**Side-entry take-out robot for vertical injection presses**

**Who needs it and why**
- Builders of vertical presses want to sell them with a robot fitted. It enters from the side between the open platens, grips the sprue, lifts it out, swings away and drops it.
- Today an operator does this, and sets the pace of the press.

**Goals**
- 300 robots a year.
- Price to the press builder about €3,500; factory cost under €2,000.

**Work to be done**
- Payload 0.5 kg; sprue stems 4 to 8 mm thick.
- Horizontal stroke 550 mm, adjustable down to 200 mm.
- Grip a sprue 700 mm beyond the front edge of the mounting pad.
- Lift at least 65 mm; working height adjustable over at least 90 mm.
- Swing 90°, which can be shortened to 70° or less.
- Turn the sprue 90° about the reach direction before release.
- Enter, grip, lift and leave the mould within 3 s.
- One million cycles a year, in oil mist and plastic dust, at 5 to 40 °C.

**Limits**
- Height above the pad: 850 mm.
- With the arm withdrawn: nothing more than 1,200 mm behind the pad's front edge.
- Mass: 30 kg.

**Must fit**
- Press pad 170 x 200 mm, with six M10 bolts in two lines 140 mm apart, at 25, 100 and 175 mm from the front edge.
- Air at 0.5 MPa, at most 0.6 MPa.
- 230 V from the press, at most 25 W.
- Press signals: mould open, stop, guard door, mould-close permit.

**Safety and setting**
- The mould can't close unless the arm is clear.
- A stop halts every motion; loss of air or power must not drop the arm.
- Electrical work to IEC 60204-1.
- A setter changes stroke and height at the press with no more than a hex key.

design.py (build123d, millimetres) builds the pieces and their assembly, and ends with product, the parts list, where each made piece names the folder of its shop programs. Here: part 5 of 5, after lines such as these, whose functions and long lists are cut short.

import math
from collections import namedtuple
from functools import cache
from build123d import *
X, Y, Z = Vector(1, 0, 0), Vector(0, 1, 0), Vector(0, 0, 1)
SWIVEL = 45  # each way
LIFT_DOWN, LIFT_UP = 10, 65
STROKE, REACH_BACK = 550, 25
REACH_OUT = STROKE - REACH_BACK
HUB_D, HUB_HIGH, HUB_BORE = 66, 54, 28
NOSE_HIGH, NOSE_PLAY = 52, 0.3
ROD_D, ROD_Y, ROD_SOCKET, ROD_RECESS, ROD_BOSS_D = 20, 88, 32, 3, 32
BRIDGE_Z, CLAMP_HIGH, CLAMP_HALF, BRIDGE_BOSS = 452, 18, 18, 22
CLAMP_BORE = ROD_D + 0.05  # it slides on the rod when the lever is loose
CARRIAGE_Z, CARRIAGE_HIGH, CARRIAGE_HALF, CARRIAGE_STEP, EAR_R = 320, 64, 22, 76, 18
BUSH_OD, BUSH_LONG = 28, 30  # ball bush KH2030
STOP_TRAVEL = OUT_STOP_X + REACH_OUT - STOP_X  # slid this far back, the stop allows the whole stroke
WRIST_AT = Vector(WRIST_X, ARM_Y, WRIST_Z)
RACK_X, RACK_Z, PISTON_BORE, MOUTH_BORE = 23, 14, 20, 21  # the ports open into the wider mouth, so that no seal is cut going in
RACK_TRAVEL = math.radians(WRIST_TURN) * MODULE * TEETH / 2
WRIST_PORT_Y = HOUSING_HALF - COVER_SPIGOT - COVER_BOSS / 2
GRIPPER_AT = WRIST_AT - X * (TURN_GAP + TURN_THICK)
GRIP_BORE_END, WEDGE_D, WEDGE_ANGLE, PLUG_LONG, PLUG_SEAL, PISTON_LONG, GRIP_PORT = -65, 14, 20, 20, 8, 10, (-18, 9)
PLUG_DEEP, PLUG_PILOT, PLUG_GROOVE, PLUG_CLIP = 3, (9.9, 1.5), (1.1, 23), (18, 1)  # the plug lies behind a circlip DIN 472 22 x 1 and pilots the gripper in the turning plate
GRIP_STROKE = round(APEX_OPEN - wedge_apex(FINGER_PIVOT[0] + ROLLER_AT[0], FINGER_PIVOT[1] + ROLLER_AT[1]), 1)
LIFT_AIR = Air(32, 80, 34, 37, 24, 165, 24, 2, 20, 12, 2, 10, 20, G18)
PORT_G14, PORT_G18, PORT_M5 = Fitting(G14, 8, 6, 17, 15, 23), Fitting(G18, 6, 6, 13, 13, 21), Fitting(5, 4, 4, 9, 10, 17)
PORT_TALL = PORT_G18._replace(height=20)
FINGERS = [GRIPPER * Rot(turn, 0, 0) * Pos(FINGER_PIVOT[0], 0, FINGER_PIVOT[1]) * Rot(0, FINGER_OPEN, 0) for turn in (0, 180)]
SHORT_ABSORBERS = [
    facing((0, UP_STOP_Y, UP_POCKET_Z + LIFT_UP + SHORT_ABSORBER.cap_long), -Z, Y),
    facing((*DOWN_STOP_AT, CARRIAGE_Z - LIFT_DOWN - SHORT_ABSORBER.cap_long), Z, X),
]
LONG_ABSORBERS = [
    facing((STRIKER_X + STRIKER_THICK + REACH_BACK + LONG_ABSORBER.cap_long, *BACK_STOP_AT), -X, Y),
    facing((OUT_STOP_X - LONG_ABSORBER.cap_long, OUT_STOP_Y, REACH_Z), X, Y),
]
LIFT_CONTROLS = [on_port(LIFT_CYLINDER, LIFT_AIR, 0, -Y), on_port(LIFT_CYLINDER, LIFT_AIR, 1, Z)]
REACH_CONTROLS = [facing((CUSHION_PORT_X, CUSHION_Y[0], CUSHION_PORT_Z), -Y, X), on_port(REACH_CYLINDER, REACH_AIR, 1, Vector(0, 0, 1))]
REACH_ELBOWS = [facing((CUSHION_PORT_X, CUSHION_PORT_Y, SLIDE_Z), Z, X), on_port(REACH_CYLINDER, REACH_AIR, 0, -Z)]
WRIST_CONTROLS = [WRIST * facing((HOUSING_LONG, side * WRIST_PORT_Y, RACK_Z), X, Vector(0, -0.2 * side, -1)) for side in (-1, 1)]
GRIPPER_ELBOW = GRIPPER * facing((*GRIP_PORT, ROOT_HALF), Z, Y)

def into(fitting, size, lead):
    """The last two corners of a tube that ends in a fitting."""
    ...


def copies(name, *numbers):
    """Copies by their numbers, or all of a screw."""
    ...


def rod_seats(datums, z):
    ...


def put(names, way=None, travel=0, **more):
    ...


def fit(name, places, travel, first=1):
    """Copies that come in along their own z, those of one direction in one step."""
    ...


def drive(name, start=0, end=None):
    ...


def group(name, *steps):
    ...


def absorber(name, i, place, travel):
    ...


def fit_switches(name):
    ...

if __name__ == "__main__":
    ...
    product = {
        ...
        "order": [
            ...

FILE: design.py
            group("gripper",
                  put("Gripper body-1"), put("Wedge bush-1", X, 78), put("Return spring-1", X, 68),
                  group("wedge", put("Wedge piston-1"), put("Piston magnet-1", X, 5), put("Guide ring-3", -X, 104), put("Piston seal-3", X, 12)), put("@wedge", X, 126),
                  group("plug", put("Gripper plug-1"), put("Cover seal-3", X, 7)), put("@plug", X, 22), put("Plug circlip-1", X, 8),
                  *[step for i, finger in enumerate(FINGERS, 1) for step in (
                      group(f"finger {i}", put(f"Finger-{i}"), put(f"Roller-{i}", finger.x_axis.direction, 10), put(f"Roller pin-{i}", -Y, 16)),
                      put(f"@finger {i}", Z * (3 - 2 * i), 24), put(f"Finger pin-{i}", -Y, 26), *[put("Finger spring-1", -Z, 26)] * (i == 1))]),
            group("wrist",
                  put("Wrist housing-1"), put("Rear bush-1", -X, 48), group("rack", put("Rack piston-1"), put("Guide ring-2", Y, 8), put("Piston seal-2", Y, 8)), put("@rack", Y, 60),
                  put("Pinion shaft-1", -X, 48), put("Front bush-1", -X, 28), group("rack head", put("Rack head-1"), put("Guide ring-1", -Y, 8), put("Piston seal-1", -Y, 8)), put("@rack head", -Y, 26),
                  *[step for i, way in ((1, -Y), (2, Y)) for step in (group(f"cover {i}", put(f"Wrist cover-{i}"), put(f"Cover seal-{i}", -way, 8)), put(f"@cover {i}", way, 10))], *drive("Cover screw"),
                  put("Striker-1", X, 10), *drive("Striker screw"),
                  put("Turning plate-1", -X, 14), *drive("Shaft end screw"), *drive("Wrist set screw"),
                  put("@gripper", -X, 10), *drive("Gripper screw"), put("Gripper elbow-1", Z, 8), put("Runner sensor-1", Z, 10), *drive("Sensor screw"), put("Sensor plug-1", -X, 8)),
            group("arm",
                  put("Arm-1"), put("Rail-1", Z, 12), *drive("Rail screw"), put(copies("Rail block", 1, 2), -X, 310),
                  put("Stroke stop-1", X, 360), put("Stop pad-1", X, 40), put("Stop lever-1", -Z, 14), *drive("Limit screw"), put(copies("Window liner", 1, 2), Y, 6), put("End plate-1", X, 10), *drive("End plate screw"), put(copies("Neck dowel", 1, 2), Z, 10), put("@wrist", Z, 30), *drive("Neck screw")),

            group("carriage",
                  put("Carriage-1"), put(copies("Ball bush", 1, 3), -Z, 32), put(copies("Ball bush", 2, 4), Z, 32), put("Rod coupler-1", -Z, 66), put("Slide plate-1", -Z, 54), *drive("Deck screw"),
                  absorber("Long absorber", 2, LONG_ABSORBERS[1], 130), put("Long absorber nut-2", -X, 20),
                  group("cushion", put("Cushion block-1"), absorber("Long absorber", 1, LONG_ABSORBERS[0], 130), put("Long absorber nut-1", X, 20), *fit("Block speed controller", REACH_CONTROLS[:1], 10)),
                  put("@cushion", -Z, 20), *drive("Cushion screw"), put("Reach elbow-1", Z, 10), put("Chain tray-1", X, 10), *drive("Tray screw"),
                  put("@arm", -Z, 64), *drive("Block screw"),
                  group("reach drive", put(["Reach cylinder-1", "Reach piston rod-1"]), put("Reach nose nut-1", -X, 76), put("Push rod jam nut-1", -X, 24), put("Push rod-1", -X, 18)),
                  put("@reach drive", X, 240), put("Push rod washer-1", -X, 14), put("Push rod nut-1", -X, 12.5), *fit("Wrist speed controller", WRIST_CONTROLS, 5), put("Reach elbow-2", Z, 10), *fit("Reach speed controller", REACH_CONTROLS[1:], 10), *fit_switches("Reach"),
                  put("Cable chain-1", Z, 50), *drive("Chain screw"), *drive("Chain end screw")),
            put("@carriage", Z, 340),
            group("bridge",
                  put("Bridge-1"), absorber("Short absorber", 1, SHORT_ABSORBERS[0], 60), put("Short absorber nut-3", Z, 20),
                  group("lift drive", put(["Lift cylinder-1", "Lift piston rod-1"]), put("Lift nose nut-1", -Z, 114)), put("@lift drive", Z, 112),
                  *fit("Lift speed controller", LIFT_CONTROLS, 10), *fit_switches("Lift")),
            put("@bridge", Z, 300), put("Lever sleeve-1", X, 10), put("Clamp lever-1", X, 60), *drive("Bridge screw"),
            put("Near post-1", -Y, 34), put("Far post-1", Y, 34), *drive("Post screw"), put("Top plate-1", Z, 10), *drive("Rod top screw"), *drive("Post top screw"),
            put("Duct-1", Y, 30), *drive("Duct screw"), put("Valve shelf-1", Z, 10),
            group("box",
                  put("Box body-1"), put(copies("Clinch nut", 1, 2, 3), -Z, 6), put(copies("Standoff", 1, 2, 3, 4), Y, 10), put("Lead grommet-1", X, 6), put("Small grommet-2", Y, 6),
                  put(["Manifold-1", "Valve connector-1", *[c for name in ("Valve", "Valve coil", "Valve cap") for c in copies(name, 1, 2, 3, 4, 5)]], X, 12), *drive("Manifold screw"), put(copies("Silencer", 1, 2), -Y, 8), put("Blanking plug-1", -X, 16),
                  put("Filter regulator-1", Y, 10), put("Dump valve-1", Y, 10), *drive("Regulator screw"), put("Controller board-1", -Y, 10), put(copies("Board screw"), path=[[0, -40, 0], [-130, 0, 0]]),
                  put(["Press socket-1", "Press socket insert-1"], -Y, 18), *drive("Socket screw"), put(copies("Panel nut", 1, 2, 3, 4), Y, 26), *drive("Earth screw", 0, 1), put("Earth washer-1", Y, 26), put("Earth nut-1", Y, 26),
                  *[put(c, path=[[0, 26, 0], [-120, 0, 0]]) for c in (*copies("Earth lug", 1, 2, 3), "Earth nut-2")]),
            put("@box", Z, 10), *drive("Box screw"), put(copies("Edge bush", 1, 2), Z, 8), put("Power supply-1", Y, 20), put("Fuse holder-1", Y, 20), *drive("Supply screw"), put("Mains cover-1", Z, 104), *drive("Mains cover screw"),
            group("hood",
                  put("Box hood-1"), put("Main switch-1", -X, 28), put("Pendant socket-1", -X, 10), put(copies("Jack post", 1, 2), -X, 10), put(copies("Jack nut", 1, 2), X, 8), put("Small grommet-1", -X, 6),
                  put("Buzzer-1", -X, 10), *drive("Buzzer screw", 1), put("Panel nut-5", X, 8), *drive("Earth screw", 1), *[put(c, -Z, 12) for c in ("Earth washer-2", "Earth nut-3", "Earth lug-4", "Earth nut-4")]),
            put("@hood", -X, 130), *drive("Hood screw"), *drive("Buzzer screw", 0, 1), put([*copies("Cable tie", 1, 2, 3), *copies("Lead strap", 1, 2), "Tube tie-1"], in_place="tied"),
        ],
        "show": [
            {"move": {"stroke setting": STOP_TRAVEL, "swivel": -SWIVEL, "lift": LIFT_UP, "reach": -REACH_BACK}, "seconds": 0.9},
            {"move": {"reach": REACH_OUT}, "seconds": 0.7},
            {"move": {"lift": -LIFT_DOWN}, "seconds": 0.4},
            {"move": {"grip": GRIP_STROKE}, "seconds": 0.3},
            {"move": {"lift": LIFT_UP}, "seconds": 0.4},
            {"move": {"reach": -REACH_BACK}, "seconds": 0.7},
            {"move": {"swivel": SWIVEL}, "seconds": 0.9},
            {"move": {"reach": REACH_OUT, "wrist rack": RACK_TRAVEL}, "seconds": 0.7},
            {"move": {"grip": 0}, "seconds": 0.3},
            {"move": {"reach": 0, "wrist rack": 0, "lift": 0, "swivel": 0}, "seconds": 0.9},
        ],
        "tolerances": {  # the guide rods run parallel
            "Foot": rod_seats([[0, HUB_BORE, 0], [-HUB_BORE / 2, 0, HUB_HIGH / 2]], NOSE_HIGH - ROD_SOCKET / 2),
            "Carriage": rod_seats([[0, ROD_Y / 2, CARRIAGE_HIGH], [BUSH_OD / 2, -ROD_Y, BUSH_LONG / 2]], BUSH_LONG / 2),
            "Bridge": rod_seats([[0, LIFT_AIR.nose, 0], [-CLAMP_BORE / 2, -ROD_Y, CLAMP_HIGH / 2]], CLAMP_HIGH / 2),
            "Top plate": rod_seats([[0, 0, 0], [ROD_D / 2, -ROD_Y, ROD_RECESS / 2]], ROD_RECESS / 2),
        },
        "stands": False,
        "mounted": ["Base-1"],
        "spec": {
            "grams": 25000,
            "volts": 230, "watts": 25,
            "loads": [{"in": "Wrist housing-1", "bar": 6}, {"in": "Gripper body-1", "bar": 6}, {"on": "Gripper body-1", "newtons": 20, "way": [0, 0, -1]}],
            "flows": [*[{"of": "air", "bar": 6, "in": list(into(fitting, PORT_M5, 0)[1]), "out": list(WRIST_AT + Vector(RACK_X, side * WRIST_PORT_Y, RACK_Z + 7.5)), "bore": 2} for fitting, side in zip(WRIST_CONTROLS, (-1, 1))],
                      {"of": "air", "bar": 6, "in": list(into(GRIPPER_ELBOW, PORT_M5, 0)[1]), "out": list(GRIPPER_AT + Vector(-PLUG_DEEP - PLUG_SEAL - 2, 8, 0)), "bore": 2},
                      {"of": "air", "bar": 6, "in": list(into(REACH_ELBOWS[0], PORT_TALL, 0)[1]), "out": list(into(REACH_CONTROLS[0], PORT_G18, 0)[1]), "bore": 3}],
        },
    }
